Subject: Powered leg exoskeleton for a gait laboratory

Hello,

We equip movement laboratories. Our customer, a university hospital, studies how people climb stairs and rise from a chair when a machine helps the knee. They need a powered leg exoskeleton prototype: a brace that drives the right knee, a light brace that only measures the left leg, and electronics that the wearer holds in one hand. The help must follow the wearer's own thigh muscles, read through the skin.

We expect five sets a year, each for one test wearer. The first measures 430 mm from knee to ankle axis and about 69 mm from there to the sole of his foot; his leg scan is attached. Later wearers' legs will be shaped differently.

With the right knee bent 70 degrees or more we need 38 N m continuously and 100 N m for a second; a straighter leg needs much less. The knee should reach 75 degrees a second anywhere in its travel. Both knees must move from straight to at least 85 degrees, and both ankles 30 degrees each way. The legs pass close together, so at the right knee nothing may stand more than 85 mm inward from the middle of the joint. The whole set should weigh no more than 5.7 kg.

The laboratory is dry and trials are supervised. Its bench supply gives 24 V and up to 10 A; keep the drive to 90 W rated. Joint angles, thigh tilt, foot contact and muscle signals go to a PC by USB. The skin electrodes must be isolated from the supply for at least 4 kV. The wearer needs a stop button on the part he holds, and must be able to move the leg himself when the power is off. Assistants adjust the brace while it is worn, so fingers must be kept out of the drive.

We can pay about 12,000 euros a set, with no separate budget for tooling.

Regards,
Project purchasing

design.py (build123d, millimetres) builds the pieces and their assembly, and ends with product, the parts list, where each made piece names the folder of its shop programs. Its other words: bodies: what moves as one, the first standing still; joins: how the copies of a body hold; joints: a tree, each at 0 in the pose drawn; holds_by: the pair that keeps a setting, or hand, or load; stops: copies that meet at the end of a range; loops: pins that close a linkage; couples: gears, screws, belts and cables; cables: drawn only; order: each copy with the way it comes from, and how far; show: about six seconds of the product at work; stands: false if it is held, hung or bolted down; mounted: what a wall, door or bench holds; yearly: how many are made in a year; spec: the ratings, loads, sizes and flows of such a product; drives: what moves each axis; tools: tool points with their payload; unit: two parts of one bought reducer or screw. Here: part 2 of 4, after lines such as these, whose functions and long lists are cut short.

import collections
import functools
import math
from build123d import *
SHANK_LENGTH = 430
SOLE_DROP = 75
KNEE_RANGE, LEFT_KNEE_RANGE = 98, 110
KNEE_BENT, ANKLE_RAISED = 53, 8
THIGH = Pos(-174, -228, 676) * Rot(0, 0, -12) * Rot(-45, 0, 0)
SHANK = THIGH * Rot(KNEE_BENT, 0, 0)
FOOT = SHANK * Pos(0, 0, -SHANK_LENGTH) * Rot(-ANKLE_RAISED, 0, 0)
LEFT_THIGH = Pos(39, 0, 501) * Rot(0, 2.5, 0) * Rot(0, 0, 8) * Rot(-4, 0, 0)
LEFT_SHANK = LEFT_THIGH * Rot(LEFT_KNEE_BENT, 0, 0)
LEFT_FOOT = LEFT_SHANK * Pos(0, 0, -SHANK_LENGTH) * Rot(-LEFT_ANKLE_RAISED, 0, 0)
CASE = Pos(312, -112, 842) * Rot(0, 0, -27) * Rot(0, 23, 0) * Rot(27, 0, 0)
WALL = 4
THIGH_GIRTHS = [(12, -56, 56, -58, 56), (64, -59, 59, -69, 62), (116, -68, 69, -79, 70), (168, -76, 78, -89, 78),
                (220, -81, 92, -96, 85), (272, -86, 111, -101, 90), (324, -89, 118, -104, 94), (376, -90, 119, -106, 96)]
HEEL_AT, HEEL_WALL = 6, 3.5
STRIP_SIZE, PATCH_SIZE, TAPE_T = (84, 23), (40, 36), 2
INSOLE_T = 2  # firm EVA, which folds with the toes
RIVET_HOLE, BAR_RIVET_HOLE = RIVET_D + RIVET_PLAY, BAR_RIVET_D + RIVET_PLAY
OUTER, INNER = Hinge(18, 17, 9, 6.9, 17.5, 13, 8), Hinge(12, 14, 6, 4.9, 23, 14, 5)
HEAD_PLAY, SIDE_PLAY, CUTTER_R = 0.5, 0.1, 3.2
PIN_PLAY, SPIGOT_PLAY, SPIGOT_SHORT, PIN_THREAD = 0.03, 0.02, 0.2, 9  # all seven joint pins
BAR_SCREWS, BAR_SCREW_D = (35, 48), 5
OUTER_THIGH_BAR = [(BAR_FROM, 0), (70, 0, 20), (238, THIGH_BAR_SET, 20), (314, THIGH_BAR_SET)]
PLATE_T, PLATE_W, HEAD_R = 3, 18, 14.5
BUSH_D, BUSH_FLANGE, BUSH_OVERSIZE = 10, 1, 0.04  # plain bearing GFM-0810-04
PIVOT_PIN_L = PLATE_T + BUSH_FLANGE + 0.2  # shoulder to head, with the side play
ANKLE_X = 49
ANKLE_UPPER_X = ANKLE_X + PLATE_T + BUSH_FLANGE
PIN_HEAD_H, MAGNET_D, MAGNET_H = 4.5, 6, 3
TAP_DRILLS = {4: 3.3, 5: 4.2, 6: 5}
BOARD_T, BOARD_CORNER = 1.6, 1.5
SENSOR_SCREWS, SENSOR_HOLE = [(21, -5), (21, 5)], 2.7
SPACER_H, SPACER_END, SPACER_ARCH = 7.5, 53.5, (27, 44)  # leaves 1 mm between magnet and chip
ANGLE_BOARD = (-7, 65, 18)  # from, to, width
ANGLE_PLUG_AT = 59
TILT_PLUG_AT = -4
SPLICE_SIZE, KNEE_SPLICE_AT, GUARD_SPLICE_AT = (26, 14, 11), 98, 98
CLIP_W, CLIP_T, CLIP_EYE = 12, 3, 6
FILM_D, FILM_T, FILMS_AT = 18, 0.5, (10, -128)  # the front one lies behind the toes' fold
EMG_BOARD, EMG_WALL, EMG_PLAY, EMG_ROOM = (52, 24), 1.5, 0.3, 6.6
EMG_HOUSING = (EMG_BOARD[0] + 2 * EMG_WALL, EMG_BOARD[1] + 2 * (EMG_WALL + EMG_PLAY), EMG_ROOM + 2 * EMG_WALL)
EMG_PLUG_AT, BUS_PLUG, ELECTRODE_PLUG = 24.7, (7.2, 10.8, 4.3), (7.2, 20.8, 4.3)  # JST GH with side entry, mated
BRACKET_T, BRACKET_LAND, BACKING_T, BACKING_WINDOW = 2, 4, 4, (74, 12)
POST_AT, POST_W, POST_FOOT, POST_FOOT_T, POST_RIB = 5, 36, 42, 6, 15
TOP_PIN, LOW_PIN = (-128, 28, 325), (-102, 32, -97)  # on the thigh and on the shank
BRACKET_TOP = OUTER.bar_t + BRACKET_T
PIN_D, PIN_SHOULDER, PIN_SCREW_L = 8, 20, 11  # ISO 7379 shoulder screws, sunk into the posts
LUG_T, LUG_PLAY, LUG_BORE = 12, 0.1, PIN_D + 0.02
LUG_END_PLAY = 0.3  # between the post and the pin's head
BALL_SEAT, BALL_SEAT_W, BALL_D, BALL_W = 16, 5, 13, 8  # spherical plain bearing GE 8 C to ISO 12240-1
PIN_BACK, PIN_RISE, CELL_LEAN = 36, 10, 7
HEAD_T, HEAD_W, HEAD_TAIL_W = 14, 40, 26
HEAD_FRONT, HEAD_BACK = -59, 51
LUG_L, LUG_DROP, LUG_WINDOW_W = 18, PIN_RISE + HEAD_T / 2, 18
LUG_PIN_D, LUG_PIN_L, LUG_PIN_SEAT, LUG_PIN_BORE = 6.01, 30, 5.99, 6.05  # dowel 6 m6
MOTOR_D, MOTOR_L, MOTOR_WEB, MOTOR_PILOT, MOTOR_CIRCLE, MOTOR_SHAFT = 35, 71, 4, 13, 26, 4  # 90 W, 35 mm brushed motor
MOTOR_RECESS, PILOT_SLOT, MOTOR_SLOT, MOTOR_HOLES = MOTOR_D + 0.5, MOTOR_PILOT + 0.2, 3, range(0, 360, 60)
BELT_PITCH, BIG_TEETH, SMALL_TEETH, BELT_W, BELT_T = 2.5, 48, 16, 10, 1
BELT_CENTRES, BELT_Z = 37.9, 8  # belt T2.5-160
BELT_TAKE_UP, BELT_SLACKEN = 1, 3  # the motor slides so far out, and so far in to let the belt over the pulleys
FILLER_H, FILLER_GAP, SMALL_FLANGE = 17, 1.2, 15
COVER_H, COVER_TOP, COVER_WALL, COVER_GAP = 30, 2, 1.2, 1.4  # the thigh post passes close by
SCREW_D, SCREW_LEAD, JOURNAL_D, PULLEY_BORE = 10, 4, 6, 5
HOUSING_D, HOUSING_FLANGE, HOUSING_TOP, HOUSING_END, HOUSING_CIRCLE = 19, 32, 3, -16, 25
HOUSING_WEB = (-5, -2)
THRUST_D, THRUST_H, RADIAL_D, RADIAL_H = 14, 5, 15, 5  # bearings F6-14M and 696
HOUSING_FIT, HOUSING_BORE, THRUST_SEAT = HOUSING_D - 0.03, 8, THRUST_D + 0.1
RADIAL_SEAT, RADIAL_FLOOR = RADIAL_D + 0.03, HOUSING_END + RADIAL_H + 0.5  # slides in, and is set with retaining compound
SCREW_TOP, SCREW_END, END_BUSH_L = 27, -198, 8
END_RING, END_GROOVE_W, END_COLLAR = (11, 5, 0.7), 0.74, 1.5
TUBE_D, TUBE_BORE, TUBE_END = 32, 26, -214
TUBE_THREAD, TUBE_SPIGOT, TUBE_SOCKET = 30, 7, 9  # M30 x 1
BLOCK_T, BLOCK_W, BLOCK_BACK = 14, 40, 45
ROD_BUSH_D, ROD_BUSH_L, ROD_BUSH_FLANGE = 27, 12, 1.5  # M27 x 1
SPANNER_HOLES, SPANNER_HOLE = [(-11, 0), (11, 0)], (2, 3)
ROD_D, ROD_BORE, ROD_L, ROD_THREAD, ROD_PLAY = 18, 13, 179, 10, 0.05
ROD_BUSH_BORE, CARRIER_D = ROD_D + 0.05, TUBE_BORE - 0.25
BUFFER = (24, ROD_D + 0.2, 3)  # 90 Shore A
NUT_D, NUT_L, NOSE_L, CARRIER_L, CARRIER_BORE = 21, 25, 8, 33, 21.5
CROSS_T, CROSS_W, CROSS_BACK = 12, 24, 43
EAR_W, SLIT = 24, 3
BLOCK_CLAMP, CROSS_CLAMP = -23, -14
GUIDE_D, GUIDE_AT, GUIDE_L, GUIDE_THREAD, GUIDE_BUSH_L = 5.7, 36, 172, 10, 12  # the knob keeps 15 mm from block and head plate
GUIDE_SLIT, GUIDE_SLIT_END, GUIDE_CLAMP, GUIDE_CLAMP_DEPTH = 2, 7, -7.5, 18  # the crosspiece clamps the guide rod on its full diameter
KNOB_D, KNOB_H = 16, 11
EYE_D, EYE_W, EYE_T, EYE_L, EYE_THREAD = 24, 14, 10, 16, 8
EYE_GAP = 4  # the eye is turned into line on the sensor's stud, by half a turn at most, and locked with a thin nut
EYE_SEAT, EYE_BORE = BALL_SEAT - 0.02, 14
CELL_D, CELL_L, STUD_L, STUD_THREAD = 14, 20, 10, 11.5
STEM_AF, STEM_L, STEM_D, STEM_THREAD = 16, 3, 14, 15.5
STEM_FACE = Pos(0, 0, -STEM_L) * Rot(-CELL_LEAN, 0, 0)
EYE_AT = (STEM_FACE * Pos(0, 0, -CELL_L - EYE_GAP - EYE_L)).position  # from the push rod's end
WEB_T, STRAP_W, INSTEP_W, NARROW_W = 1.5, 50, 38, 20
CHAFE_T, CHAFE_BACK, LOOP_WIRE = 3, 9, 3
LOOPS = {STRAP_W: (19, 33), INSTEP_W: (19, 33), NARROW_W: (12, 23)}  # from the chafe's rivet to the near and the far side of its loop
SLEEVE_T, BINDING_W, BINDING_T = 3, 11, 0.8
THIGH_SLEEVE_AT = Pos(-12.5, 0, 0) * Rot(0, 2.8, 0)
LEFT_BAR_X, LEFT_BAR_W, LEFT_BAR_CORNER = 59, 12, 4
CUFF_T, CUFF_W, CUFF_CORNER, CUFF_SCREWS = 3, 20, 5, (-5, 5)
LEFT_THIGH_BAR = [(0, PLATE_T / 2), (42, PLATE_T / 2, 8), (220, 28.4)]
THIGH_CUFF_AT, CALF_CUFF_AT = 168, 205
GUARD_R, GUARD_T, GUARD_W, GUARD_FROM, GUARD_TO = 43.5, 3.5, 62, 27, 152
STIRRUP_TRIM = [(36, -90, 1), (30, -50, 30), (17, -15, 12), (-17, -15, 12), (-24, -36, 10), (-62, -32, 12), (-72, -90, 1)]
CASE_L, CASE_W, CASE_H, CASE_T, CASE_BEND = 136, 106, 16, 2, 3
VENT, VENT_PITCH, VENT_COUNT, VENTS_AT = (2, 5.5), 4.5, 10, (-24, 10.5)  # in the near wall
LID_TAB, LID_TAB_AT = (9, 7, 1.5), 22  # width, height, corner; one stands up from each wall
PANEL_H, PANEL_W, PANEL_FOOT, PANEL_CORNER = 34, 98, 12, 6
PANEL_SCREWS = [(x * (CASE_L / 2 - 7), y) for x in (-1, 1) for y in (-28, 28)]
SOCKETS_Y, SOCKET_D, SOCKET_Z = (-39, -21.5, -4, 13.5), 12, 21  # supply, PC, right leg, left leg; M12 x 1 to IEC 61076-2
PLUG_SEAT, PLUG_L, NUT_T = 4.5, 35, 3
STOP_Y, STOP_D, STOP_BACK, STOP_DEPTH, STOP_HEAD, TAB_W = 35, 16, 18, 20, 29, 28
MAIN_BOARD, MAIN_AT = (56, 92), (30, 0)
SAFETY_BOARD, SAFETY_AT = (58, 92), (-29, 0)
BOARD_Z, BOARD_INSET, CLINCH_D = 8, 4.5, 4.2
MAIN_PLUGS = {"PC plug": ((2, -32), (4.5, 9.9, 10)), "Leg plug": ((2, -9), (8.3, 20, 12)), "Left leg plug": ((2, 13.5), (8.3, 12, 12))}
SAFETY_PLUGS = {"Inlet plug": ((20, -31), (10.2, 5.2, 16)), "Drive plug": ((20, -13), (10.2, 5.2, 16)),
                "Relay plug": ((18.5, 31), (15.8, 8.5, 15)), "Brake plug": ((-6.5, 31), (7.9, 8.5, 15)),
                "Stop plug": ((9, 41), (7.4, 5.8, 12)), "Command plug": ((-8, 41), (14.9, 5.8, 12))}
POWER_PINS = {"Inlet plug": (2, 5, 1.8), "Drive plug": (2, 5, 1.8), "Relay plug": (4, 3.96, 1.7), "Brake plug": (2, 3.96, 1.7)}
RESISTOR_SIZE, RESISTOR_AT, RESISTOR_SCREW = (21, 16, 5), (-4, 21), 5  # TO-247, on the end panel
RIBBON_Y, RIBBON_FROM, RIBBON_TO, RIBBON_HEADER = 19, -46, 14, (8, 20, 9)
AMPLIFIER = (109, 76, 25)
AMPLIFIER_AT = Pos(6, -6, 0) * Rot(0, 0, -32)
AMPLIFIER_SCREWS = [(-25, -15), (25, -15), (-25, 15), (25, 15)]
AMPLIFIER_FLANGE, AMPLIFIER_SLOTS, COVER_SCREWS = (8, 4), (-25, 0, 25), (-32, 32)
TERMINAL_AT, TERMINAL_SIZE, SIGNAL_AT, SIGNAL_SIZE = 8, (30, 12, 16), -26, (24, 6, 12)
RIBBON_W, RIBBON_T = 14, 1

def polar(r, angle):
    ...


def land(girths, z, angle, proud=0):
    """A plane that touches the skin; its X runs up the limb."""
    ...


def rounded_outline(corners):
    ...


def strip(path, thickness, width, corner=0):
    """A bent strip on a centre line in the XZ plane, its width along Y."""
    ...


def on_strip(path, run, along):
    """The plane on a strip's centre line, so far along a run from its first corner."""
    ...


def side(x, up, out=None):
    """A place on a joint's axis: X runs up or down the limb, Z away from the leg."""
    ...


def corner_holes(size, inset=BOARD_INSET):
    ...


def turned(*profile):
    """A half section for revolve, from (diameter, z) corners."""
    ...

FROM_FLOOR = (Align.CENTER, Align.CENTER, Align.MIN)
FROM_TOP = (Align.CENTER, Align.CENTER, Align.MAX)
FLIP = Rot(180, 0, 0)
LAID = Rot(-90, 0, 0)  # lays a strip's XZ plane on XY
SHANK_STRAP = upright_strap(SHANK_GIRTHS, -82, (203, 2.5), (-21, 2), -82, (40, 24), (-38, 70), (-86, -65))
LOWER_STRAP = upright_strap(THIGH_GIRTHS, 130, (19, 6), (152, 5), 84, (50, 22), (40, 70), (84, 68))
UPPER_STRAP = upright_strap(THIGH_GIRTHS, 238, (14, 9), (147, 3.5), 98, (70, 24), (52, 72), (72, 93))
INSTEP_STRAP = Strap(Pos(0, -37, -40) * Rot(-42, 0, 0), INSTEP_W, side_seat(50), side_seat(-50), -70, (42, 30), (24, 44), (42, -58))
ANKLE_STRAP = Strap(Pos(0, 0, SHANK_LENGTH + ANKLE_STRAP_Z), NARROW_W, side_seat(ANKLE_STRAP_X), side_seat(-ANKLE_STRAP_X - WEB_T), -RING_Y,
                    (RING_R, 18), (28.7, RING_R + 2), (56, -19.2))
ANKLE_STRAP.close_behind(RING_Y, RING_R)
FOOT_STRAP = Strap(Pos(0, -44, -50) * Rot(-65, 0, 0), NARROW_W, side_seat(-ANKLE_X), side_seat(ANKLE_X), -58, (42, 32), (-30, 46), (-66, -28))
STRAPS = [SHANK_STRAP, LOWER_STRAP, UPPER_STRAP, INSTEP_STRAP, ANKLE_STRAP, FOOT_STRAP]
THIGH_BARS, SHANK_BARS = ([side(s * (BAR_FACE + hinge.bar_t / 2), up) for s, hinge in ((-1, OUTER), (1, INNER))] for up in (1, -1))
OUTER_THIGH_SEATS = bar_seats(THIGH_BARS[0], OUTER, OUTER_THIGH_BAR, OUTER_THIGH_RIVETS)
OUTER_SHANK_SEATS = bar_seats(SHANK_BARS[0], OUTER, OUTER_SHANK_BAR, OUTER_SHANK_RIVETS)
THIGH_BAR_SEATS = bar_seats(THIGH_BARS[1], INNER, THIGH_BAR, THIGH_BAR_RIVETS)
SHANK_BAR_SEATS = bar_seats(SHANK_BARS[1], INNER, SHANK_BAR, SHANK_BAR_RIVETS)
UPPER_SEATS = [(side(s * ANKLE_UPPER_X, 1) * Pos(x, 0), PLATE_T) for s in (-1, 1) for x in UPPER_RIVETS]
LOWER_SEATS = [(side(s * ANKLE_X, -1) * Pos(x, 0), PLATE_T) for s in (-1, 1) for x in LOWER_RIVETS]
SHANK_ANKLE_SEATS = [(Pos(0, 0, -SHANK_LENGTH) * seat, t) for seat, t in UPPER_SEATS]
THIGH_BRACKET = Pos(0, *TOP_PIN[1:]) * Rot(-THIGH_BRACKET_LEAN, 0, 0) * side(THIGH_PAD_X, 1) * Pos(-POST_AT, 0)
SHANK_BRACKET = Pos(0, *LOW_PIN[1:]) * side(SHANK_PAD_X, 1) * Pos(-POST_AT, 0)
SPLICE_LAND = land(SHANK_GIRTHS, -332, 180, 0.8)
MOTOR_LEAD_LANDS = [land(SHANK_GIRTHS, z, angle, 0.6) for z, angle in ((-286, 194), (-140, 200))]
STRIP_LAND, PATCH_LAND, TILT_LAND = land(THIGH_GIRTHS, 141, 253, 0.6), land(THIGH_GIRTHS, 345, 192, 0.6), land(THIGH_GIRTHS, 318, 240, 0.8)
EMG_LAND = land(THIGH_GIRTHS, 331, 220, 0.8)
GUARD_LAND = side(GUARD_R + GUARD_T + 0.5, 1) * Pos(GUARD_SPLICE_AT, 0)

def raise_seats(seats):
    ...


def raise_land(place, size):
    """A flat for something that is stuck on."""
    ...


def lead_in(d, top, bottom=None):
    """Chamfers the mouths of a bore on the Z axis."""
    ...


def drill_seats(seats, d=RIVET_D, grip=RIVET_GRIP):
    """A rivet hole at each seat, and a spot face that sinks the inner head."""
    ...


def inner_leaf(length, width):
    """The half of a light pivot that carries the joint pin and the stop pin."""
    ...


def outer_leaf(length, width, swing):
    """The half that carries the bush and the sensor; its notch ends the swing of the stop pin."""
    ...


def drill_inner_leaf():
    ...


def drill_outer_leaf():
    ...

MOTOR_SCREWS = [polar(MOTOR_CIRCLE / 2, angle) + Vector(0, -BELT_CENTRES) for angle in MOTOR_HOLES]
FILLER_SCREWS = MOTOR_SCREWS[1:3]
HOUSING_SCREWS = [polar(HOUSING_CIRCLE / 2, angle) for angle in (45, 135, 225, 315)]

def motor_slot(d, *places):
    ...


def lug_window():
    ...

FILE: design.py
def make_head_plate():
    half = [(HEAD_W / 2, HEAD_FRONT, 2), (HEAD_W / 2, 17, 4), (HEAD_TAIL_W / 2, 25, 7), (HEAD_TAIL_W / 2, HEAD_BACK, 2)]
    with BuildPart() as plate:
        extrude(rounded_outline(half + [(-x, y, r) for x, y, r in half[::-1]]), amount=HEAD_T, dir=(0, 0, -1))
        Hole(HOUSING_D / 2)
        lead_in(HOUSING_D, 0)
        with Locations((0, 0, -HEAD_T)):
            Cylinder(TUBE_THREAD / 2, TUBE_SOCKET, align=FROM_FLOOR, mode=Mode.SUBTRACT)
        with Locations(*HOUSING_SCREWS):
            Hole(3 / 2, HEAD_T - TUBE_SOCKET + 1)
        extrude(Pos(0, 0, -MOTOR_WEB) * motor_slot(MOTOR_RECESS), amount=-HEAD_T, mode=Mode.SUBTRACT)
        extrude(motor_slot(PILOT_SLOT), amount=-MOTOR_WEB, mode=Mode.SUBTRACT)
        extrude(motor_slot(MOTOR_SLOT, *MOTOR_SCREWS), amount=-MOTOR_WEB, mode=Mode.SUBTRACT)
        extrude(lug_window(), amount=-HEAD_T, mode=Mode.SUBTRACT)
        with Locations(Pos(0, HEAD_BACK, -HEAD_T / 2) * Rot(-90, 0, 0)):
            Hole(LUG_PIN_SEAT / 2, LUG_PIN_L + 0.6)
            with Locations((0, 0, -LUG_PIN_L - 0.6)):
                Cone(0, LUG_PIN_SEAT / 2, 0.3 * LUG_PIN_SEAT, align=FROM_TOP, mode=Mode.SUBTRACT)
    return plate.part


def make_head_lug():
    """The cardan's middle: it swings on the upper pin, and the head plate leans on the cross pin below."""
    with BuildPart() as lug:
        with BuildSketch() as outline:
            with Locations((0, LUG_L / 2)):
                Rectangle(LUG_L, LUG_L / 2 + PIN_RISE + HEAD_T, align=(Align.CENTER, Align.MAX))
            fillet(outline.vertices().group_by(Axis.Y)[-1], 4)
            Circle(LUG_BORE / 2, mode=Mode.SUBTRACT)
        extrude(amount=LUG_T / 2, both=True)
        lead_in(LUG_BORE, LUG_T / 2, -LUG_T / 2)
        with Locations(Pos(0, -LUG_DROP) * Rot(0, 90, 0)):
            Hole(LUG_PIN_BORE / 2)
    return lug.part


def make_rod_eye():
    with BuildPart() as eye:
        with BuildSketch() as outline:
            Circle(EYE_D / 2)
            Rectangle(EYE_W, EYE_L, align=(Align.CENTER, Align.MIN))
            fillet(outline.vertices().group_by(Axis.Y)[-2], 5)
        extrude(amount=EYE_T / 2, both=True)
        with Locations((0, 0, EYE_T / 2)):
            CounterBoreHole(EYE_BORE / 2, EYE_SEAT / 2, (EYE_T + BALL_SEAT_W) / 2)
        lead_in(EYE_SEAT, EYE_T / 2)
        with Locations(Pos(0, EYE_L) * Rot(-90, 0, 0)):
            CounterBoreHole(TAP_DRILLS[6] / 2, 6 / 2, EYE_THREAD, EYE_L)
    return eye.part


def slit_clamp(bore, screw_y, thickness):
    """A bore, the slit from it to the front, and the screw's hole across the slit."""
    Cylinder(bore / 2, 2 * thickness, mode=Mode.SUBTRACT)
    lead_in(bore, thickness, 0)
    Box(SLIT, 60, 2 * thickness, align=(Align.CENTER, Align.MAX, Align.CENTER), mode=Mode.SUBTRACT)
    with Locations(Pos(0, screw_y, thickness / 2) * Rot(0, -90, 0)):
        Cylinder(4 / 2, 60, mode=Mode.SUBTRACT)
        Cylinder(4.5 / 2, 30, align=FROM_FLOOR, mode=Mode.SUBTRACT)


def make_guide_block():
    half = [(EAR_W / 2, BLOCK_CLAMP - 6, 1.5), (EAR_W / 2, -17, 5.5), (BLOCK_W / 2, -11, 3), (BLOCK_W / 2, BLOCK_BACK, 2)]
    with BuildPart() as block:
        extrude(rounded_outline(half + [(-x, y, r) for x, y, r in half[::-1]]), amount=BLOCK_T, dir=(0, 0, 1))
        with Locations((0, GUIDE_AT)):
            Hole(BUSH_D / 2)
        slit_clamp(TUBE_D, BLOCK_CLAMP, BLOCK_T)
    return block.part


GUIDE_SCREW = Pos(GUIDE_CLAMP, CROSS_BACK, CROSS_T / 2) * LAID


def make_crosspiece():
    with BuildPart() as cross:
        with BuildSketch():
            with Locations((0, (CROSS_BACK + CROSS_CLAMP - 6) / 2)):
                RectangleRounded(CROSS_W, CROSS_BACK - CROSS_CLAMP + 6, 1.5)
        extrude(amount=CROSS_T)
        with Locations((0, GUIDE_AT)):
            Hole(GUIDE_D / 2)
            lead_in(GUIDE_D, CROSS_T)
        with BuildSketch():
            with Locations((GUIDE_SLIT_END, GUIDE_AT)):
                SlotOverall(CROSS_W, GUIDE_SLIT, align=(Align.MAX, Align.CENTER))
        extrude(amount=CROSS_T, mode=Mode.SUBTRACT)
        with Locations(GUIDE_SCREW):
            CounterBoreHole(4 / 2, 4.5 / 2, CROSS_BACK - GUIDE_AT, GUIDE_CLAMP_DEPTH)
        slit_clamp(ROD_D, CROSS_CLAMP, CROSS_T)
    return cross.part


def make_bearing_housing():
    with BuildPart() as housing:
        revolve(turned((HOUSING_FLANGE - 0.6, HOUSING_TOP), (HOUSING_FLANGE, HOUSING_TOP - 0.3), (HOUSING_FLANGE, 0), (HOUSING_FIT, 0),
                       (HOUSING_FIT, HOUSING_END + 0.5), (HOUSING_D - 1, HOUSING_END), (RADIAL_SEAT + 0.6, HOUSING_END),
                       (RADIAL_SEAT, HOUSING_END + 0.3),
                       (RADIAL_SEAT, RADIAL_FLOOR), (THRUST_SEAT, RADIAL_FLOOR), (THRUST_SEAT, HOUSING_WEB[0]), (HOUSING_BORE, HOUSING_WEB[0]),
                       (HOUSING_BORE, HOUSING_WEB[1]),
                       (THRUST_SEAT, HOUSING_WEB[1]), (THRUST_SEAT, HOUSING_TOP - 0.3), (THRUST_SEAT + 0.6, HOUSING_TOP)), Axis.Z)
        with Locations(*[at + Vector(0, 0, HOUSING_TOP) for at in HOUSING_SCREWS]):
            Hole(3.4 / 2)
    return housing.part


def make_ring(outside, bore, length):
    with BuildPart() as ring:
        Cylinder(outside / 2, length, align=FROM_FLOOR)
        Hole(bore / 2)
    return ring.part


BEARING_SPACER = (8.6, JOURNAL_D + 0.1, HOUSING_WEB[0] - THRUST_H - HOUSING_END - RADIAL_H)
END_BUSH = (ROD_BORE - 0.25, JOURNAL_D, END_BUSH_L)


def make_tube():
    top, seat = TUBE_SPIGOT - HEAD_T, TUBE_END + ROD_BUSH_L + 2
    with BuildPart() as tube:
        revolve(turned((TUBE_BORE, top), (TUBE_THREAD - 1.2, top), (TUBE_THREAD, top - 0.6), (TUBE_THREAD, 1.5 - HEAD_T),
                       (TUBE_THREAD - 1.4, 1.5 - HEAD_T),
                       (TUBE_THREAD - 1.4, -HEAD_T), (TUBE_D, -HEAD_T), (TUBE_D, TUBE_END + 0.5), (TUBE_D - 1, TUBE_END),
                       (ROD_BUSH_D, TUBE_END), (ROD_BUSH_D, seat), (TUBE_BORE, seat)), Axis.Z)
    return tube.part


def make_rod_bush():
    """Screwed into the tube with a pin spanner"""
    bore, relief = ROD_BUSH_BORE, ROD_BUSH_D - 1.4
    with BuildPart() as bush:
        revolve(turned((bore, -ROD_BUSH_FLANGE), (TUBE_D - 1, -ROD_BUSH_FLANGE), (TUBE_D - 1, 0), (relief, 0), (relief, 1.5), (ROD_BUSH_D, 1.5),
                       (ROD_BUSH_D, ROD_BUSH_L - 0.6), (ROD_BUSH_D - 1.2, ROD_BUSH_L), (bore + 1, ROD_BUSH_L), (bore, ROD_BUSH_L - 0.5)), Axis.Z)
        with Locations(*[Pos(*at, -ROD_BUSH_FLANGE) * FLIP for at in SPANNER_HOLES]):
            Hole(SPANNER_HOLE[0] / 2, SPANNER_HOLE[1])
    return bush.part


def make_carrier():
    """Joins ball nut and push rod, which butt inside its M18 x 1 thread; its skirt round the nut slides in the tube"""
    with BuildPart() as carrier:
        add(make_ring(CARRIER_D, ROD_D, CARRIER_L))
        chamfer(carrier.edges().filter_by(GeomType.CIRCLE).group_by(SortBy.RADIUS)[-1], 0.8)
        with Locations((0, 0, CARRIER_L)):
            Hole(CARRIER_BORE / 2, CARRIER_L - 2 * NOSE_L)
    return carrier.part


def make_push_rod():
    with BuildPart() as rod:
        revolve(turned((STEM_D, 0), (ROD_D - 1.05, 0), (ROD_D - ROD_PLAY, 0.5), (ROD_D - ROD_PLAY, ROD_L - 0.6), (ROD_D - 1.25, ROD_L),
                       (ROD_BORE, ROD_L),
                       (ROD_BORE, STEM_THREAD + 3), (STEM_D, STEM_THREAD + 3)), Axis.Z)
    return rod.part


def make_rod_stem():
    """Its slanted face is turned to the front before the crosspiece is clamped."""
    with BuildPart() as stem:
        with BuildSketch():
            RegularPolygon(STEM_AF / 2, 6, major_radius=False)
        extrude(amount=-2 * STEM_L)
        split(bisect_by=Plane(STEM_FACE))
        revolve(turned((0, 0), (STEM_D - 1.4, 0), (STEM_D - 1.4, 1.5), (STEM_D, 1.5), (STEM_D, STEM_THREAD - 0.6), (STEM_D - 1.2, STEM_THREAD),
                       (0, STEM_THREAD)), Axis.Z)
        with Locations(STEM_FACE * Pos(0, 0, -1) * FLIP):
            Hole(6 / 2, STUD_THREAD + 1)
    return stem.part


def make_guide_rod():
    """Plain where it takes the nut's torque; only the knob's end is threaded."""
    fit = GUIDE_D - ROD_PLAY
    end = [(fit, 0), (3.9, 0), (3.9, 1.2), (5, 1.2), (5, GUIDE_THREAD - 0.5), (4, GUIDE_THREAD), (0, GUIDE_THREAD)]
    with BuildPart() as rod:
        revolve(turned((0, -CROSS_T), (fit - 1, -CROSS_T), (fit, 0.5 - CROSS_T), *[(d, GUIDE_L + z) for d, z in end]), Axis.Z)
    return rod.part


def make_knob():
    with BuildPart() as knob:
        add(make_ring(KNOB_D, 5, KNOB_H))
        chamfer(knob.edges().filter_by(GeomType.CIRCLE).group_by(SortBy.RADIUS)[-1], 0.8)
    return knob.part


def belt_loop(grow):
    """The outline round both pulleys, so much larger."""
    big, small = pulley_d(BIG_TEETH) / 2, pulley_d(SMALL_TEETH) / 2
    lean = math.degrees(math.asin((big - small) / BELT_CENTRES))
    a = [polar(big + grow, angle) for angle in (-lean, 90, 180 + lean)]
    b = [polar(small + grow, angle) + Vector(0, -BELT_CENTRES) for angle in (180 + lean, 270, -lean)]
    with BuildSketch() as loop:
        with BuildLine():
            ThreePointArc(*a)
            Line(a[2], b[0])
            ThreePointArc(*b)
            Line(b[2], a[0])
        make_face()
    return loop.sketch


def make_nip_guard():
    """Covers belt and pulleys, and its core fills the belt's loop; it slides with the motor"""
    with BuildPart() as guard:
        with BuildSketch() as outline:
            add(belt_loop(-FILLER_GAP))
            Circle(pulley_d(BIG_TEETH) / 2 + FILLER_GAP + BELT_TAKE_UP, mode=Mode.SUBTRACT)
            with Locations((0, -BELT_CENTRES)):
                Circle(SMALL_FLANGE / 2 + FILLER_GAP, mode=Mode.SUBTRACT)
            fillet(outline.vertices(), 0.8)
            with Locations(*FILLER_SCREWS):
                Circle(2.8 / 2, mode=Mode.SUBTRACT)
        extrude(amount=FILLER_H)
        with BuildSketch():  # a stem between the screws' heads carries the lid
            with Locations((0, FILLER_SCREWS[0].Y + 5.3)):
                Rectangle(7.2, 7.4, align=(Align.CENTER, Align.MAX))
                Rectangle(18, 2.4, align=(Align.CENTER, Align.MAX))
        extrude(amount=COVER_H)
        rim, room = belt_loop(BELT_T + COVER_GAP + COVER_WALL), belt_loop(BELT_T + COVER_GAP)
        extrude(Pos(0, 0, COVER_H - COVER_TOP) * rim, amount=COVER_TOP, dir=(0, 0, 1))
        extrude(rim - room, amount=COVER_H, dir=(0, 0, 1))
        with Locations(*[at + Vector(0, 0, COVER_H) for at in FILLER_SCREWS]):  # lets the screws through the lid
            Hole(5.5 / 2, 2 * COVER_TOP)
        with Locations(*[at for at in MOTOR_SCREWS if at not in FILLER_SCREWS]):  # clears the motor screws' heads
            Cylinder(5.5 / 2, 3, align=FROM_FLOOR, mode=Mode.SUBTRACT)
    return guard.part


# ================================================================ left brace
def make_left_thigh_bar():
    with BuildPart() as bar:
        add(strip(LEFT_THIGH_BAR, PLATE_T, LEFT_BAR_W, LEFT_BAR_CORNER))
        extrude(inner_leaf(20, LEFT_BAR_W), amount=PLATE_T)
        drill_inner_leaf()
        with Locations(*[on_strip(LEFT_THIGH_BAR, 1, THIGH_CUFF_AT + x) for x in CUFF_SCREWS]):
            Cylinder(3.4 / 2, 2 * PLATE_T, mode=Mode.SUBTRACT)
    return bar.part


def make_left_shank_bar():
    with BuildPart() as bar:
        with BuildSketch():
            add(outer_leaf(30, PLATE_W - 2, (180 - LEFT_KNEE_RANGE, 180)))
            RectangleRounded(CALF_CUFF_AT + 12, LEFT_BAR_W, LEFT_BAR_CORNER, align=(Align.MIN, Align.CENTER))
        extrude(amount=PLATE_T)
        drill_outer_leaf()
        with Locations(*[(CALF_CUFF_AT + x, 0) for x in CUFF_SCREWS]):
            Hole(3.4 / 2)
    return bar.part


def make_cuff(path):
    with BuildPart() as cuff:
        add(strip(path, CUFF_T, CUFF_W, CUFF_CORNER))
        with Locations(*[(0, y) for y in CUFF_SCREWS]):
            Cylinder(3 / 2, 4 * CUFF_T, mode=Mode.SUBTRACT)
    return cuff.part


def make_ankle_guard():
    seats = UPPER_SEATS[2:] + ANKLE_STRAP.seats[:1]
    with BuildPart() as guard:
        Cylinder(GUARD_R + GUARD_T, GUARD_TO + 10, align=FROM_FLOOR)
        raise_seats(seats)
        raise_land(GUARD_LAND, SPLICE_SIZE)
        Hole(GUARD_R)
        with BuildSketch(Plane.YZ):
            with Locations((0, (GUARD_FROM + GUARD_TO) / 2)):
                RectangleRounded(GUARD_W, GUARD_TO - GUARD_FROM, 22)
        extrude(amount=80, mode=Mode.INTERSECT)
        drill_seats(seats)
    return guard.part


def make_stirrup():
    seats = LOWER_SEATS + FOOT_STRAP.seats
    with BuildPart() as stirrup:
        with BuildSketch(Plane.XZ):
            with Locations((0, -SOLE_DROP)):
                RectangleRounded(2 * ANKLE_X, 120, 12, align=(Align.CENTER, Align.MIN))
            with Locations((0, WALL - SOLE_DROP)):
                RectangleRounded(2 * ANKLE_X - 11, 120, 7, align=(Align.CENTER, Align.MIN), mode=Mode.SUBTRACT)
        extrude(amount=90, both=True)
        extrude(Plane.YZ * rounded_outline(STIRRUP_TRIM), amount=60, both=True, mode=Mode.INTERSECT)
        drill_seats(seats)
    return stirrup.part


# ================================================================ boards and case
def make_sensor_spacer():
    """A bridge over the bar's rivet or screw; its far foot backs the board as the plug goes in"""
    with BuildPart() as spacer:
        with BuildSketch():
            with Locations((SENSOR_SCREWS[0][0], 0)):
                RectangleRounded(7, 16, 2)
                RectangleRounded(SPACER_END - SENSOR_SCREWS[0][0], 4, 1.5, align=(Align.MIN, Align.CENTER))
            with Locations(*SENSOR_SCREWS):
                Circle(2.9 / 2, mode=Mode.SUBTRACT)
        extrude(amount=SPACER_H)
        with BuildSketch(Plane.XZ):
            with Locations((sum(SPACER_ARCH) / 2, 0)):
                RectangleRounded(SPACER_ARCH[1] - SPACER_ARCH[0], 6.5, 2)
        extrude(amount=10, both=True, mode=Mode.SUBTRACT)
    return spacer.part


def make_emg_housing():
    """A sleeve that the board slides into, down to a lip; each end is open for a plug"""
    length, width, height = EMG_HOUSING
    with BuildPart() as housing:
        Box(length, width, height, align=FROM_FLOOR)
        fillet(housing.edges().filter_by(Axis.X).group_by(Axis.Z)[-1], EMG_WALL + 0.5)
        with Locations((0, 0, EMG_WALL)):
            Box(length, width - 2 * EMG_WALL, EMG_ROOM, align=FROM_FLOOR, mode=Mode.SUBTRACT)
        chamfer(housing.faces().sort_by(Axis.X)[-1].inner_wires()[0].edges(), 0.5)
        with Locations(((EMG_WALL - length) / 2, 0, EMG_WALL)):
            Box(EMG_WALL, width - 2 * EMG_WALL, BOARD_T - EMG_PLAY, align=FROM_FLOOR)
    return housing.part


def make_board(size, holes=(), d=3.2, centre=(0, 0)):
    with BuildPart() as board:
        with BuildSketch():
            with Locations(centre):
                RectangleRounded(*size, BOARD_CORNER)
            if holes:
                with Locations(*holes):
                    Circle(d / 2, mode=Mode.SUBTRACT)
        extrude(amount=BOARD_T)
    return board.part


def make_angle_board():
    start, end, width = ANGLE_BOARD
    return make_board((end - start, width), SENSOR_SCREWS, SENSOR_HOLE, ((start + end) / 2, 0))


def make_safety_board():
    with BuildPart() as board:
        add(make_board(SAFETY_BOARD, corner_holes(SAFETY_BOARD)))
        for plug, (poles, pitch, d) in POWER_PINS.items():
            with Locations(SAFETY_PLUGS[plug][0]), GridLocations(pitch, 0, poles, 1):
                Hole(d / 2)
    return board.part


TRAY = [(-(CASE_W - CASE_T) / 2, CASE_H), (-(CASE_W - CASE_T) / 2, CASE_T / 2, CASE_BEND), ((CASE_W - CASE_T) / 2, CASE_T / 2, CASE_BEND),
        ((CASE_W - CASE_T) / 2, CASE_H)]
TRAY_AT = Rot(0, 0, 90)
PANEL = [(-PANEL_FOOT, CASE_T * 1.5), (-CASE_T / 2, CASE_T * 1.5, CASE_BEND), (-CASE_T / 2, PANEL_H)]
STANDOFFS = [Vector(*at) + Vector(*hole) for size, at in ((MAIN_BOARD, MAIN_AT), (SAFETY_BOARD, SAFETY_AT)) for hole in corner_holes(size)]
AMPLIFIER_HOLES = [(AMPLIFIER_AT * Pos(*at)).position for at in AMPLIFIER_SCREWS]
TAB_Z = PANEL_H + CASE_BEND
TAB = [*PANEL[:2], (-CASE_T / 2, TAB_Z, CASE_BEND), (-STOP_BACK - TAB_W / 2, TAB_Z)]
SOCKET_HOLES = [(y, SOCKET_Z, SOCKET_D + 0.2) for y in SOCKETS_Y]
RESISTOR_HOLES = [(RESISTOR_AT[0] + RESISTOR_SCREW, RESISTOR_AT[1], 3.4)]


def wall_vents():
    with BuildSketch() as vents:
        with Locations(VENTS_AT), GridLocations(VENT_PITCH, 0, VENT_COUNT, 1):
            SlotOverall(VENT[1], VENT[0], rotation=90)
    return vents.sketch


def wall_tab():
    with BuildSketch() as tab:
        with Locations((LID_TAB_AT, CASE_H)):
            RectangleRounded(LID_TAB[0], 2 * LID_TAB[1], LID_TAB[2])
    return tab.sketch


def make_tray():
    with BuildPart() as tray:
        add(TRAY_AT * strip(TRAY, CASE_T, CASE_L))
        for wall in (Plane.XZ.offset(y) for y, _ in (TRAY[0], TRAY[-1])):
            extrude(wall * wall_tab(), amount=CASE_T / 2, both=True)
            extrude(wall * wall_vents(), amount=CASE_T, both=True, mode=Mode.SUBTRACT)
        with Locations(*PANEL_SCREWS, *AMPLIFIER_HOLES):
            Hole(3.4 / 2)
        with Locations(*STANDOFFS):
            Hole(CLINCH_D / 2)
    return tray.part


def make_panel(holes, tab=False):
    with BuildPart() as panel:
        add(strip(PANEL, CASE_T, PANEL_W, PANEL_CORNER))
        if tab:
            with Locations((0, STOP_Y)):
                add(strip(TAB, CASE_T, TAB_W, PANEL_CORNER))
            with Locations((-STOP_BACK, STOP_Y, TAB_Z)):
                Cylinder(STOP_D / 2 + 0.1, 2 * CASE_T, mode=Mode.SUBTRACT)
        with Locations(*[(x - CASE_L / 2, y) for x, y in PANEL_SCREWS[2:]]):
            Cylinder(CLINCH_D / 2, 10, mode=Mode.SUBTRACT)
        for y, z, d in holes:
            with Locations(Pos(0, y, z) * Rot(0, 90, 0)):
                Cylinder(d / 2, 10, mode=Mode.SUBTRACT)
    return panel.part


# ================================================================ bought parts, to their catalogue sizes
HEADS = {"cap": {2.5: (4.5, 2.5), 3: (5.5, 3), 4: (7, 4)}, "button": {3: (5.7, 1.65), 4: (7.6, 2.2), 5: (9.5, 2.75)}, "sunk": {5: (11.2, 3.1)}}

@functools.cache
def make_screw(kind, d, length):
    across, high = HEADS[kind][d]
    head = {"cap": [(d, 0), (across, 0), (across, 0.9 * high), (0.9 * across, high), (0, high)],
            "button": [(d, 0), (across, 0), (across, 0.15 * high), (0.9 * across, 0.4 * high), (0.68 * across, 0.78 * high), (0.4 * across, high),
                       (0, high)],
            "sunk": [(d, -high), (across, 0), (0, 0)]}[kind]
    with BuildPart() as screw:
        revolve(turned((0, -length), (0.77 * d, -length), (d, 0.12 * d - length), *head), Axis.Z)
        with BuildSketch(Plane.XY.offset(head[-1][1])):
            RegularPolygon(d * (0.39 if kind == "cap" else 0.3), 6, major_radius=False)
        extrude(amount=-0.55 * high, mode=Mode.SUBTRACT)
    return screw.part


def make_shoulder_screw():  # ISO 7379
    fit, top = PIN_D - PIN_PLAY, PIN_SHOULDER + 5.5
    with BuildPart() as screw:
        revolve(turned((0, -PIN_SCREW_L), (5, -PIN_SCREW_L), (6, 0.5 - PIN_SCREW_L), (6, 0), (fit, 0), (fit, PIN_SHOULDER), (13, PIN_SHOULDER),
                       (13, top - 0.5), (12, top), (0, top)), Axis.Z)
        with BuildSketch(Plane.XY.offset(top)):
            RegularPolygon(2, 6, major_radius=False)
        extrude(amount=-3, mode=Mode.SUBTRACT)
    return screw.part


def make_ball():
    with BuildPart() as ball:
        Sphere(BALL_D / 2)
        Box(2 * BALL_D, 2 * BALL_D, BALL_W, mode=Mode.INTERSECT)
        Hole(PIN_D / 2)
    return ball.part


def make_ball_seat():
    with BuildPart() as seat:
        Cylinder(BALL_SEAT / 2, BALL_SEAT_W)
        Sphere(BALL_D / 2 + 0.02, mode=Mode.SUBTRACT)
    return seat.part


def make_rivet(d, grip):
    rim, high, dome = 0.875 * d, 0.6 * d, 0.94 * d
    with BuildPart() as rivet:
        with BuildSketch(Plane.XZ):
            with BuildLine():
                Polyline((rim, 0), (d / 2, 0), (d / 2, -grip), (rim, -grip))
                RadiusArc((rim, -grip), (0, -grip - high), dome)
                Line((0, -grip - high), (0, high))
                RadiusArc((0, high), (rim, 0), dome)
            make_face()
        revolve(axis=Axis.Z)
    return rivet.part


def make_round(*profile):
    with BuildPart() as part:
        revolve(turned(*profile), Axis.Z)
    return part.part


def make_flanged_bush(bore, outside, flange, length):
    return make_round((bore, 0), (flange, 0), (flange, BUSH_FLANGE), (outside + BUSH_OVERSIZE, BUSH_FLANGE), (outside + BUSH_OVERSIZE, length),
                      (bore, length))


def make_nut(d, across, high):
    with BuildPart() as nut:
        with BuildSketch():
            RegularPolygon(across / 2, 6, major_radius=False)
            Circle(d / 2, mode=Mode.SUBTRACT)
        extrude(amount=high)
    return nut.part


def make_pin(d, length):
    return make_round((0, 0), (d - 0.6, 0), (d, 0.3), (d, length - 0.3), (d - 0.6, length), (0, length))


def make_block(*size):
    with BuildPart() as block:
        Box(*size, align=FROM_FLOOR)
        chamfer(block.edges().group_by(Axis.Z)[-1], 0.6)
    return block.part


def make_splice():
    with BuildPart() as splice:
        Box(*SPLICE_SIZE, align=FROM_FLOOR)
        fillet(splice.edges().filter_by(Axis.Z) + splice.edges().group_by(Axis.Z)[-1], 2.5)
    return splice.part


def make_resistor():
    with BuildPart() as resistor:
        add(make_block(*RESISTOR_SIZE))
        with Locations((RESISTOR_SCREW, 0)):
            Hole(3.6 / 2)
    return resistor.part


def pulley_d(teeth):
    return teeth * BELT_PITCH / math.pi - 0.5


def make_pulley(teeth, bore, hub_d, hub, screw_z):
    """T2.5 pulley with a hub from hub[0] to hub[1] and a set screw; the small one has flanges."""
    with BuildPart() as pulley:
        with BuildSketch(Plane.XY.offset(BELT_Z - 0.5)):
            Circle(pulley_d(teeth) / 2)
            with PolarLocations(pulley_d(teeth) / 2 - 0.4, teeth):
                Trapezoid(1.5, 1, 70, rotation=90, mode=Mode.SUBTRACT)
        extrude(amount=BELT_W + 1)
        with Locations((0, 0, hub[0])):
            Cylinder(hub_d / 2, hub[1] - hub[0], align=FROM_FLOOR)
        if teeth == SMALL_TEETH:
            with Locations((0, 0, (BELT_Z - 0.5 + 1) / 2)):
                Cylinder(6.5, BELT_Z - 0.5 - 1)
            with Locations((0, 0, BELT_Z - 0.9), (0, 0, BELT_Z + BELT_W + 0.9)):
                Cylinder(SMALL_FLANGE / 2, 0.8)
        Hole(bore / 2)
        with Locations(Pos(0, 0, screw_z) * Rot(0, -90, 0)):
            Cylinder(3 / 2, 20, align=FROM_FLOOR, mode=Mode.SUBTRACT)
    return pulley.part


BIG_SET_Z, SMALL_SET_Z, SHAFT_FLAT = 22, 4.3, 0.5


def make_belt():
    """Its teeth are left out"""
    with BuildPart() as belt:
        extrude(Pos(0, 0, BELT_Z) * (belt_loop(BELT_T) - belt_loop(0)), amount=BELT_W, dir=(0, 0, 1))
    return belt.part


def make_motor():
    with BuildPart() as motor:
        revolve(turned((MOTOR_SHAFT + 0.04, 2), (MOTOR_PILOT, 2), (MOTOR_PILOT, 0), (MOTOR_D - 1, 0), (MOTOR_D, -0.5), (MOTOR_D, 1 - MOTOR_L),
                       (MOTOR_D - 2, -MOTOR_L),
                       (0, -MOTOR_L), (0, 8 - MOTOR_L), (24, 8 - MOTOR_L), (24, -8), (MOTOR_SHAFT + 0.04, -8)), Axis.Z)
        with Locations(*[polar(MOTOR_CIRCLE / 2, angle) for angle in MOTOR_HOLES]):
            Hole(2.5 / 2, 5.5)
    return motor.part


def make_motor_rotor():
    with BuildPart() as rotor:
        revolve(turned((0, 20), (MOTOR_SHAFT - 0.6, 20), (MOTOR_SHAFT, 19.7), (MOTOR_SHAFT, -8.05), (23.5, -8.05), (23.5, 8.05 - MOTOR_L),
                       (0, 8.05 - MOTOR_L)), Axis.Z)
        with Locations((SHAFT_FLAT - MOTOR_SHAFT / 2, 0, 5)):
            Box(2, 6, 20, align=(Align.MAX, Align.CENTER, Align.MIN), mode=Mode.SUBTRACT)
    return rotor.part


def make_choke():
    with BuildPart() as choke:
        add(make_ring(28, 10, 13))
        fillet(choke.edges().filter_by(GeomType.CIRCLE), 3.5)
    return choke.part


def make_ball_screw():
    """Rolled screw with machined ends; its track is left out"""
    fit, groove = JOURNAL_D - 0.03, SCREW_END - END_BUSH_L
    collar = groove - END_GROOVE_W
    with BuildPart() as screw:
        revolve(turned((0, SCREW_TOP), (PULLEY_BORE - 0.6, SCREW_TOP), (PULLEY_BORE, SCREW_TOP - 0.3), (PULLEY_BORE, 6.5), (JOURNAL_D, 6.5),
                       (JOURNAL_D, HOUSING_END), (8.6, HOUSING_END),
                       (8.6, HOUSING_END - 1), (SCREW_D, HOUSING_END - 1), (SCREW_D, SCREW_END), (fit, SCREW_END),
                       (fit, groove), (END_RING[1], groove), (END_RING[1], collar), (fit, collar), (fit, collar - END_COLLAR + 0.4),
                       (JOURNAL_D - 0.8, collar - END_COLLAR), (0, collar - END_COLLAR)), Axis.Z)
        with Locations((SHAFT_FLAT - PULLEY_BORE / 2, 0, BIG_SET_Z - 4)):
            Box(2, 6, 20, align=(Align.MAX, Align.CENTER, Align.MIN), mode=Mode.SUBTRACT)
    return screw.part


def make_e_clip(outside, groove, thickness):  # DIN 6799
    with BuildPart() as clip:
        add(make_ring(outside, groove, thickness))
        Box(outside, 0.82 * groove, 2 * thickness, align=(Align.MIN, Align.CENTER, Align.CENTER), mode=Mode.SUBTRACT)
    return clip.part


def make_ball_nut():
    bore, end = SCREW_D + 0.04, NOSE_L + NUT_L
    return make_round((bore, 0), (ROD_D, 0), (ROD_D, NOSE_L), (NUT_D, NOSE_L), (NUT_D, end), (bore, end))


def make_set_screw(length):
    return make_round((0, 0), (3, 0), (3, 0.4 - length), (2.3, -length), (0, -length))


def make_film():
    return make_round((0, 0), (FILM_D, 0), (FILM_D, FILM_T), (0, FILM_T))


def make_panel_socket():
    return make_round((0, -12), (10, -12), (10, -4.5), (15, -4.5), (15, -CASE_T), (SOCKET_D, -CASE_T), (SOCKET_D, 12), (8.3, 12), (8.3, 3), (0, 3))


def make_cable_plug():
    return make_round((0, 12 - PLUG_SEAT), (SOCKET_D, 12 - PLUG_SEAT), (SOCKET_D, 0), (15, 0), (15, 11), (13.5, 12), (13.5, 26), (9, PLUG_L),
                      (0, PLUG_L))


def make_clinch_nut():
    return make_round((3, -0.9), (CLINCH_D, -0.9), (CLINCH_D, 0), (6.3, 0), (6.3, 1.5), (3, 1.5))


def make_cable_clip():
    """The cable runs along X."""
    with BuildPart() as clip:
        add(make_block(CLIP_W, CLIP_W, CLIP_T))
        with Locations(Pos(0, 0, CLIP_T + CLIP_EYE / 2 + 0.1) * Rot(0, 90, 0)):
            Cylinder(CLIP_EYE / 2 + 1.2, 4)
            Cylinder(CLIP_EYE / 2, 4, mode=Mode.SUBTRACT)
    return clip.part


def make_stop_button():
    return make_round((0, -STOP_DEPTH), (15, -STOP_DEPTH), (15, -10), (STOP_D, -10), (STOP_D, 0), (20, 0), (20, 3), (14, 3), (14, 7), (STOP_HEAD, 7),
                      (STOP_HEAD, 14), (STOP_HEAD - 6, 17), (0, 18))


def make_force_sensor():
    return make_round((0, -STUD_L), (6, -STUD_L), (6, 0), (10, 0), (10, 4), (CELL_D, 5), (CELL_D, CELL_L), (6, CELL_L), (6, CELL_L + STUD_L),
                      (0, CELL_L + STUD_L))


def make_chafe(width):
    near, taper = LOOPS[width][0], 0.14 * width
    half = [(-CHAFE_BACK, width / 2 - taper, taper + 1), (near - 10, width / 2, 10), (near, width / 2, 0.2)]
    with BuildPart() as chafe:
        extrude(rounded_outline([(x, -y, r) for x, y, r in half] + half[::-1]), amount=CHAFE_T, dir=(0, 0, 1))
        Hole(RIVET_HOLE / 2)
        with Locations(Pos(near, 0, CHAFE_T + 0.1) * Rot(90, 0, 0)):
            Cylinder(CHAFE_T - 0.1, width)
            Cylinder(LOOP_WIRE / 2 + 0.02, width, mode=Mode.SUBTRACT)
    return chafe.part


def make_loop(width):
    near, far = LOOPS[width]
    with BuildPart() as loop:
        with BuildSketch(Plane.XY.offset(CHAFE_T + 0.1), mode=Mode.PRIVATE) as outline:
            with Locations(((near + far) / 2, 0)):
                RectangleRounded(far - near, width + 7, 3)
        with BuildSketch(Plane((far, 0, CHAFE_T + 0.1), z_dir=(0, 1, 0))):
            Circle(LOOP_WIRE / 2)
        sweep(path=outline.sketch.wire())
    return loop.part


def make_sleeve(profile):
    with BuildPart() as sleeve:
        with BuildSketch(Plane.XZ):
            with BuildLine():
                outside = Spline(profile)
                inside = Spline([(r - SLEEVE_T, z) for r, z in profile])
                Line(outside @ 0, inside @ 0)
                Line(outside @ 1, inside @ 1)
            make_face()
        revolve(axis=Axis.Z)
    return sleeve.part


def make_binding(edge, onward):
    """Elastic tape that is folded over a sleeve's edge and sewn."""
    (r, z), way = edge, math.copysign(1, onward[1] - edge[1])
    r2, z2 = r + (onward[0] - r) * BINDING_W / abs(onward[1] - z), z + way * BINDING_W
    corners = [(r, z), (r2, z2), (r2 + BINDING_T, z2), (r + BINDING_T, z - way * BINDING_T), (r - SLEEVE_T - BINDING_T, z - way * BINDING_T),
               (r2 - SLEEVE_T - BINDING_T, z2), (r2 - SLEEVE_T, z2), (r - SLEEVE_T, z)]
    return make_round(*[(2 * x, y) for x, y in corners])


def make_amplifier():
    (length, width, high), (flange, base) = AMPLIFIER, AMPLIFIER_FLANGE
    with BuildPart() as amplifier:
        Box(length - 2 * flange, width, high - base, align=FROM_TOP)
        chamfer(amplifier.edges().filter_by(Axis.Z), 2)
        with BuildSketch(Plane.XY.offset(-high)):
            Rectangle(length, width)
            with Locations(*[(x * length / 2, y) for x in (-1, 1) for y in AMPLIFIER_SLOTS]):
                SlotOverall(1.5 * flange, 4, mode=Mode.SUBTRACT)
        extrude(amount=base)
        with Locations(*[side(x * (length / 2 - flange), 1) * Pos(8 - high, y) for x in (-1, 1) for y in COVER_SCREWS]):
            Cone(2.7, 1.6, 1.5, align=FROM_FLOOR)  # the heads of the cover's screws
        with Locations(*AMPLIFIER_SCREWS):
            Hole(3 / 2, 8)
    return amplifier.part


def make_ribbon():
    with BuildPart() as ribbon:
        add(strip([(RIBBON_FROM, 5), (RIBBON_FROM, 25, 5), (RIBBON_FROM + 22, 27, 12), (RIBBON_FROM + 34, 20, 12), (RIBBON_TO, 20, 4),
                   (RIBBON_TO, 5)], RIBBON_T, RIBBON_W))
        with Locations((RIBBON_FROM, 0), (RIBBON_TO, 0)):
            Box(*RIBBON_HEADER, align=FROM_FLOOR)
    return ribbon.part


# ================================================================ where the pieces go
def linkage(bent):
    """The lug's swing, the actuator's lean on the lug, and its reach from the cross pin to the ball."""
    span, across, ahead = Vector(LOW_PIN[1:]).rotate(Axis.Z, bent) - Vector(TOP_PIN[1:]), LOW_PIN[0] - TOP_PIN[0], PIN_BACK - EYE_AT.Y
    down = math.sqrt(span.length ** 2 - ahead ** 2)
    return Vector(-ahead, -down).get_signed_angle(span, Vector(0, 0, 1)), math.degrees(math.atan2(across, down - LUG_DROP)), math.hypot(across, down - LUG_DROP)


SWING, LEAN, REACH = linkage(KNEE_BENT)
ACROSS = Plane((0, 0, 0), x_dir=(0, -1, 0), z_dir=(-1, 0, 0)).location  # a plate's Z along the pins, away from the leg
HANGER = THIGH * Pos(*TOP_PIN) * Rot(SWING, 0, 0)
CARDAN = HANGER * Pos(0, 0, -LUG_DROP) * Rot(0, -LEAN, 0)
ACTUATOR, CROSS = CARDAN * Pos(0, -PIN_BACK, HEAD_T / 2), CARDAN * Pos(0, -PIN_BACK, -REACH - EYE_AT.Z)
MOTOR, BLOCK, NOSE = ACTUATOR * Pos(0, -BELT_CENTRES, 0), ACTUATOR * Pos(0, 0, TUBE_END), CROSS * Pos(0, 0, ROD_L)
CELL = CROSS * STEM_FACE * Pos(0, 0, -CELL_L)
LUG, EYE, BALL = HANGER * ACROSS, CELL * Pos(0, 0, -EYE_GAP - EYE_L) * ACROSS, SHANK * Pos(*LOW_PIN) * ACROSS
CLAMP_SCREWS = [BLOCK * Pos(-EAR_W / 2, BLOCK_CLAMP, BLOCK_T / 2), CROSS * Pos(-EAR_W / 2, CROSS_CLAMP, CROSS_T / 2)]
THRUSTS = [ACTUATOR * Pos(0, 0, HOUSING_WEB[0]) * FLIP, ACTUATOR * Pos(0, 0, HOUSING_WEB[1])]
BUFFERS = [NOSE * Pos(0, 0, -NOSE_L - BUFFER[2]), CROSS * Pos(0, 0, CROSS_T)]
COUPLING = BLOCK * Pos(0, GUIDE_AT) * side(-BLOCK_W / 2, 1)

FORKS, TONGUES = [THIGH * bar for bar in THIGH_BARS], [SHANK * bar for bar in SHANK_BARS]
ANKLES = [(limb * Pos(0, 0, -SHANK_LENGTH), foot, s) for limb, foot in ((SHANK, FOOT), (LEFT_SHANK, LEFT_FOOT)) for s in (-1, 1)]
UPPERS = [limb * side(s * (ANKLE_UPPER_X + PLATE_T * (s > 0)), 1, -1) for limb, _, s in ANKLES]
LEFT_BAR, LEFT_LOWER_BAR = LEFT_THIGH * side(LEFT_BAR_X, 1), LEFT_SHANK * side(LEFT_BAR_X + PLATE_T + BUSH_FLANGE, -1)
INNER_LEAVES = [foot * side(s * ANKLE_X, -1) for _, foot, s in ANKLES] + [LEFT_BAR]
OUTER_LEAVES = [limb * side(s * ANKLE_UPPER_X, 1) for limb, _, s in ANKLES] + [LEFT_LOWER_BAR]
SENSORS = [TONGUES[0] * Pos(0, 0, OUTER.t / 2)] + [OUTER_LEAVES[k] * Pos(0, 0, PLATE_T) for k in (0, 3, 4)]
KNEE_PINS = [fork * Pos(0, 0, hinge.t / 2 + SIDE_PLAY) for fork, hinge in zip(FORKS, (OUTER, INNER))]
KNEE_BACKS = [fork * Pos(0, 0, -hinge.t / 2) for fork, hinge in zip(FORKS, (OUTER, INNER))]
PIVOT_PINS = [leaf * Pos(0, 0, PLATE_T + PIVOT_PIN_L) for leaf in INNER_LEAVES]
MAGNETS = [pin * Pos(0, 0, PIN_HEAD_H - MAGNET_H) for pin in (KNEE_PINS[0], PIVOT_PINS[0], PIVOT_PINS[3], PIVOT_PINS[4])]
BRACKETS = [THIGH * THIGH_BRACKET, SHANK * SHANK_BRACKET]
BACKINGS = [bracket * Pos(0, 0, -BRACKET_LAND - BACKING_T) for bracket in BRACKETS]
POSTS = [bracket * Pos(POST_AT, 0, BRACKET_TOP) for bracket in BRACKETS]
ACTUATOR_PINS = [LUG * Pos(0, 0, LUG_T / 2 + LUG_END_PLAY - PIN_SHOULDER), BALL * Pos(0, 0, BALL_W / 2 - PIN_SHOULDER)]
LEFT_ANKLE = ANKLES[2][0]
STRAP_LIMBS = [SHANK, THIGH, THIGH, FOOT, LEFT_ANKLE, LEFT_FOOT]
STRAP_PLACES = [limb * strap.frame * LAID for limb, strap in zip(STRAP_LIMBS, STRAPS)]
CHAFES = [limb * strap.chafe_seat for limb, strap in zip(STRAP_LIMBS, STRAPS)]
STRAP_PLATES = [limb * strap.anchor_seat * Pos(0, 0, WEB_T) for limb, strap in zip(STRAP_LIMBS[:3], STRAPS)]
RIVET_SEATS = {
    "Rivet": {"lower strap": (THIGH, LOWER_STRAP.seats), "upper strap": (THIGH, UPPER_STRAP.seats), "shank ankle": (SHANK, SHANK_ANKLE_SEATS),
              "shank strap": (SHANK, SHANK_STRAP.seats), "foot ankle": (FOOT, LOWER_SEATS), "foot strap": (FOOT, INSTEP_STRAP.seats),
              "guards": (LEFT_ANKLE, UPPER_SEATS), "guard strap": (LEFT_ANKLE, ANKLE_STRAP.seats[:1]),
              "stirrup": (LEFT_FOOT, LOWER_SEATS), "stirrup strap": (LEFT_FOOT, FOOT_STRAP.seats)},
    "Chafe rivet": {"guard strap": (LEFT_ANKLE, ANKLE_STRAP.seats[1:])},
    "Bar rivet": {"thigh bar": (THIGH, THIGH_BAR_SEATS), "shank bar": (SHANK, SHANK_BAR_SEATS)},
    "Long bar rivet": {"outer thigh bar": (THIGH, OUTER_THIGH_SEATS), "outer shank bar": (SHANK, OUTER_SHANK_SEATS)}}
RIVETS = {piece: [(use, limb * seat * Pos(0, 0, outer)) for use, (limb, seats) in uses.items() for seat, outer in seats]
          for piece, uses in RIVET_SEATS.items()}
OUTER_SCREWS, INNER_SCREWS = ([half[n] * Pos(x, 0, hinge.t / 2) for half in (FORKS, TONGUES) for x in BAR_SCREWS] for n, hinge in enumerate((OUTER, INNER)))
THIGH_CUFF_PLACE = LEFT_BAR * on_strip(LEFT_THIGH_BAR, 1, THIGH_CUFF_AT).offset(-PLATE_T / 2).location * Rot(0, 0, 90)
CALF_CUFF_PLACE = LEFT_LOWER_BAR * Pos(CALF_CUFF_AT, 0) * Rot(0, 0, -90)
ANKLE_TAIL = STRAP_PLACES[4] * on_strip(ANKLE_STRAP.path[::-1], 0, NARROW_W / 2).offset(WEB_T).location * Rot(0, 0, 90)
INSOLES = [FOOT * Pos(0, 0, HEEL_WALL - SOLE_DROP), LEFT_FOOT * Pos(0, 0, WALL - SOLE_DROP + INSOLE_T) * Rot(0, 180, 0)]
FILMS = [foot * Pos(0, y, z - SOLE_DROP + INSOLE_T) for foot, z in ((FOOT, HEEL_WALL), (LEFT_FOOT, WALL)) for y in FILMS_AT]
LEFT_TILT = LEFT_THIGH * THIGH_SLEEVE_AT * Rot(0, 0, -82) * Pos(92, 0, 299) * Rot(0, 4, 0) * side(0, 1, 1)
TILTS = [THIGH * TILT_LAND.location, LEFT_TILT]
PLUGS = [at * Pos(ANGLE_PLUG_AT, 0, SPACER_H + BOARD_T) for at in SENSORS] + [at * Pos(TILT_PLUG_AT, 0, BOARD_T) * Rot(0, 0, 90) for at in TILTS]
SPLICES = [TONGUES[0] * Pos(KNEE_SPLICE_AT, 0, OUTER.bar_t / 2), SHANK * SPLICE_LAND.location, LEFT_ANKLE * GUARD_LAND,
           LEFT_LOWER_BAR * Pos(KNEE_SPLICE_AT, 0, PLATE_T)]
COUPLER = LEFT_THIGH * Pos(-27, -93, 247) * Rot(0, 65, 0) * Rot(90, 0, 0)
# on the rectus femoris, the vastus lateralis and, for bending, the semitendinosus
ELECTRODES = [THIGH * land(THIGH_GIRTHS, z, angle, -WALL - 11).location for z, angle in ((275, 272), (205, 205), (190, 72))]
REFERENCE = THIGH * land(THIGH_GIRTHS, 120, 228, -WALL - 8).location
JUNCTION = THIGH * PATCH_LAND.location * Pos(0, 0, TAPE_T)
EMG = THIGH * EMG_LAND.location
BUS_SOCKET, ELECTRODE_SOCKET = (EMG * Pos(s * EMG_PLUG_AT, 0, EMG_WALL + BOARD_T) for s in (-1, 1))
CLIPS = [TONGUES[0] * Pos(140, 0, OUTER.bar_t / 2), SHANK * MOTOR_LEAD_LANDS[0].location,
         BLOCK * Pos(0, 0, BLOCK_T / 2) * side(-BLOCK_W / 2, 1) * Rot(0, 0, 90),
         LEFT_BAR * on_strip(LEFT_THIGH_BAR, 1, 105).offset(PLATE_T / 2).location,
         FORKS[0] * on_strip(OUTER_THIGH_BAR, 1, 16).offset(OUTER.bar_t / 2).location,
         ACTUATOR * Pos(0, 42, -HEAD_T / 2) * side(-HEAD_TAIL_W / 2, 1), CROSS * Pos(4.5, 0, CROSS_T / 2) * Rot(0, 0, 90) * side(CROSS_BACK, 1),
         SHANK * MOTOR_LEAD_LANDS[1].location, CASE * Pos(42, CASE_W / 2, CASE_H - CLIP_W / 2) * LAID]
PANELS = [CASE * Pos(CASE_L / 2, 0), CASE * Rot(0, 0, 180) * Pos(CASE_L / 2, 0)]
STOP = PANELS[0] * Pos(-STOP_BACK, STOP_Y, TAB_Z + CASE_T / 2)
RESISTOR = PANELS[1] * Plane((-CASE_T, *RESISTOR_AT), x_dir=(0, 1, 0), z_dir=(-1, 0, 0)).location
MAIN, SAFETY, DRIVE = CASE * Pos(*MAIN_AT, BOARD_Z), CASE * Pos(*SAFETY_AT, BOARD_Z), CASE * AMPLIFIER_AT
CASE_PLUGS = {name: (board * Pos(*at, BOARD_T), size) for board, plugs in ((MAIN, MAIN_PLUGS), (SAFETY, SAFETY_PLUGS)) for name, (at, size) in plugs.items()}
TERMINAL, SIGNAL = (DRIVE * Pos(x, AMPLIFIER[1] / 2, -11) * LAID for x in (TERMINAL_AT, SIGNAL_AT))


def case_plug(name):
    at, size = CASE_PLUGS[name]
    return at * make_block(*size)


def on_panel(y):
    return PANELS[0] * Pos(0, y, SOCKET_Z) * Rot(0, 90, 0)
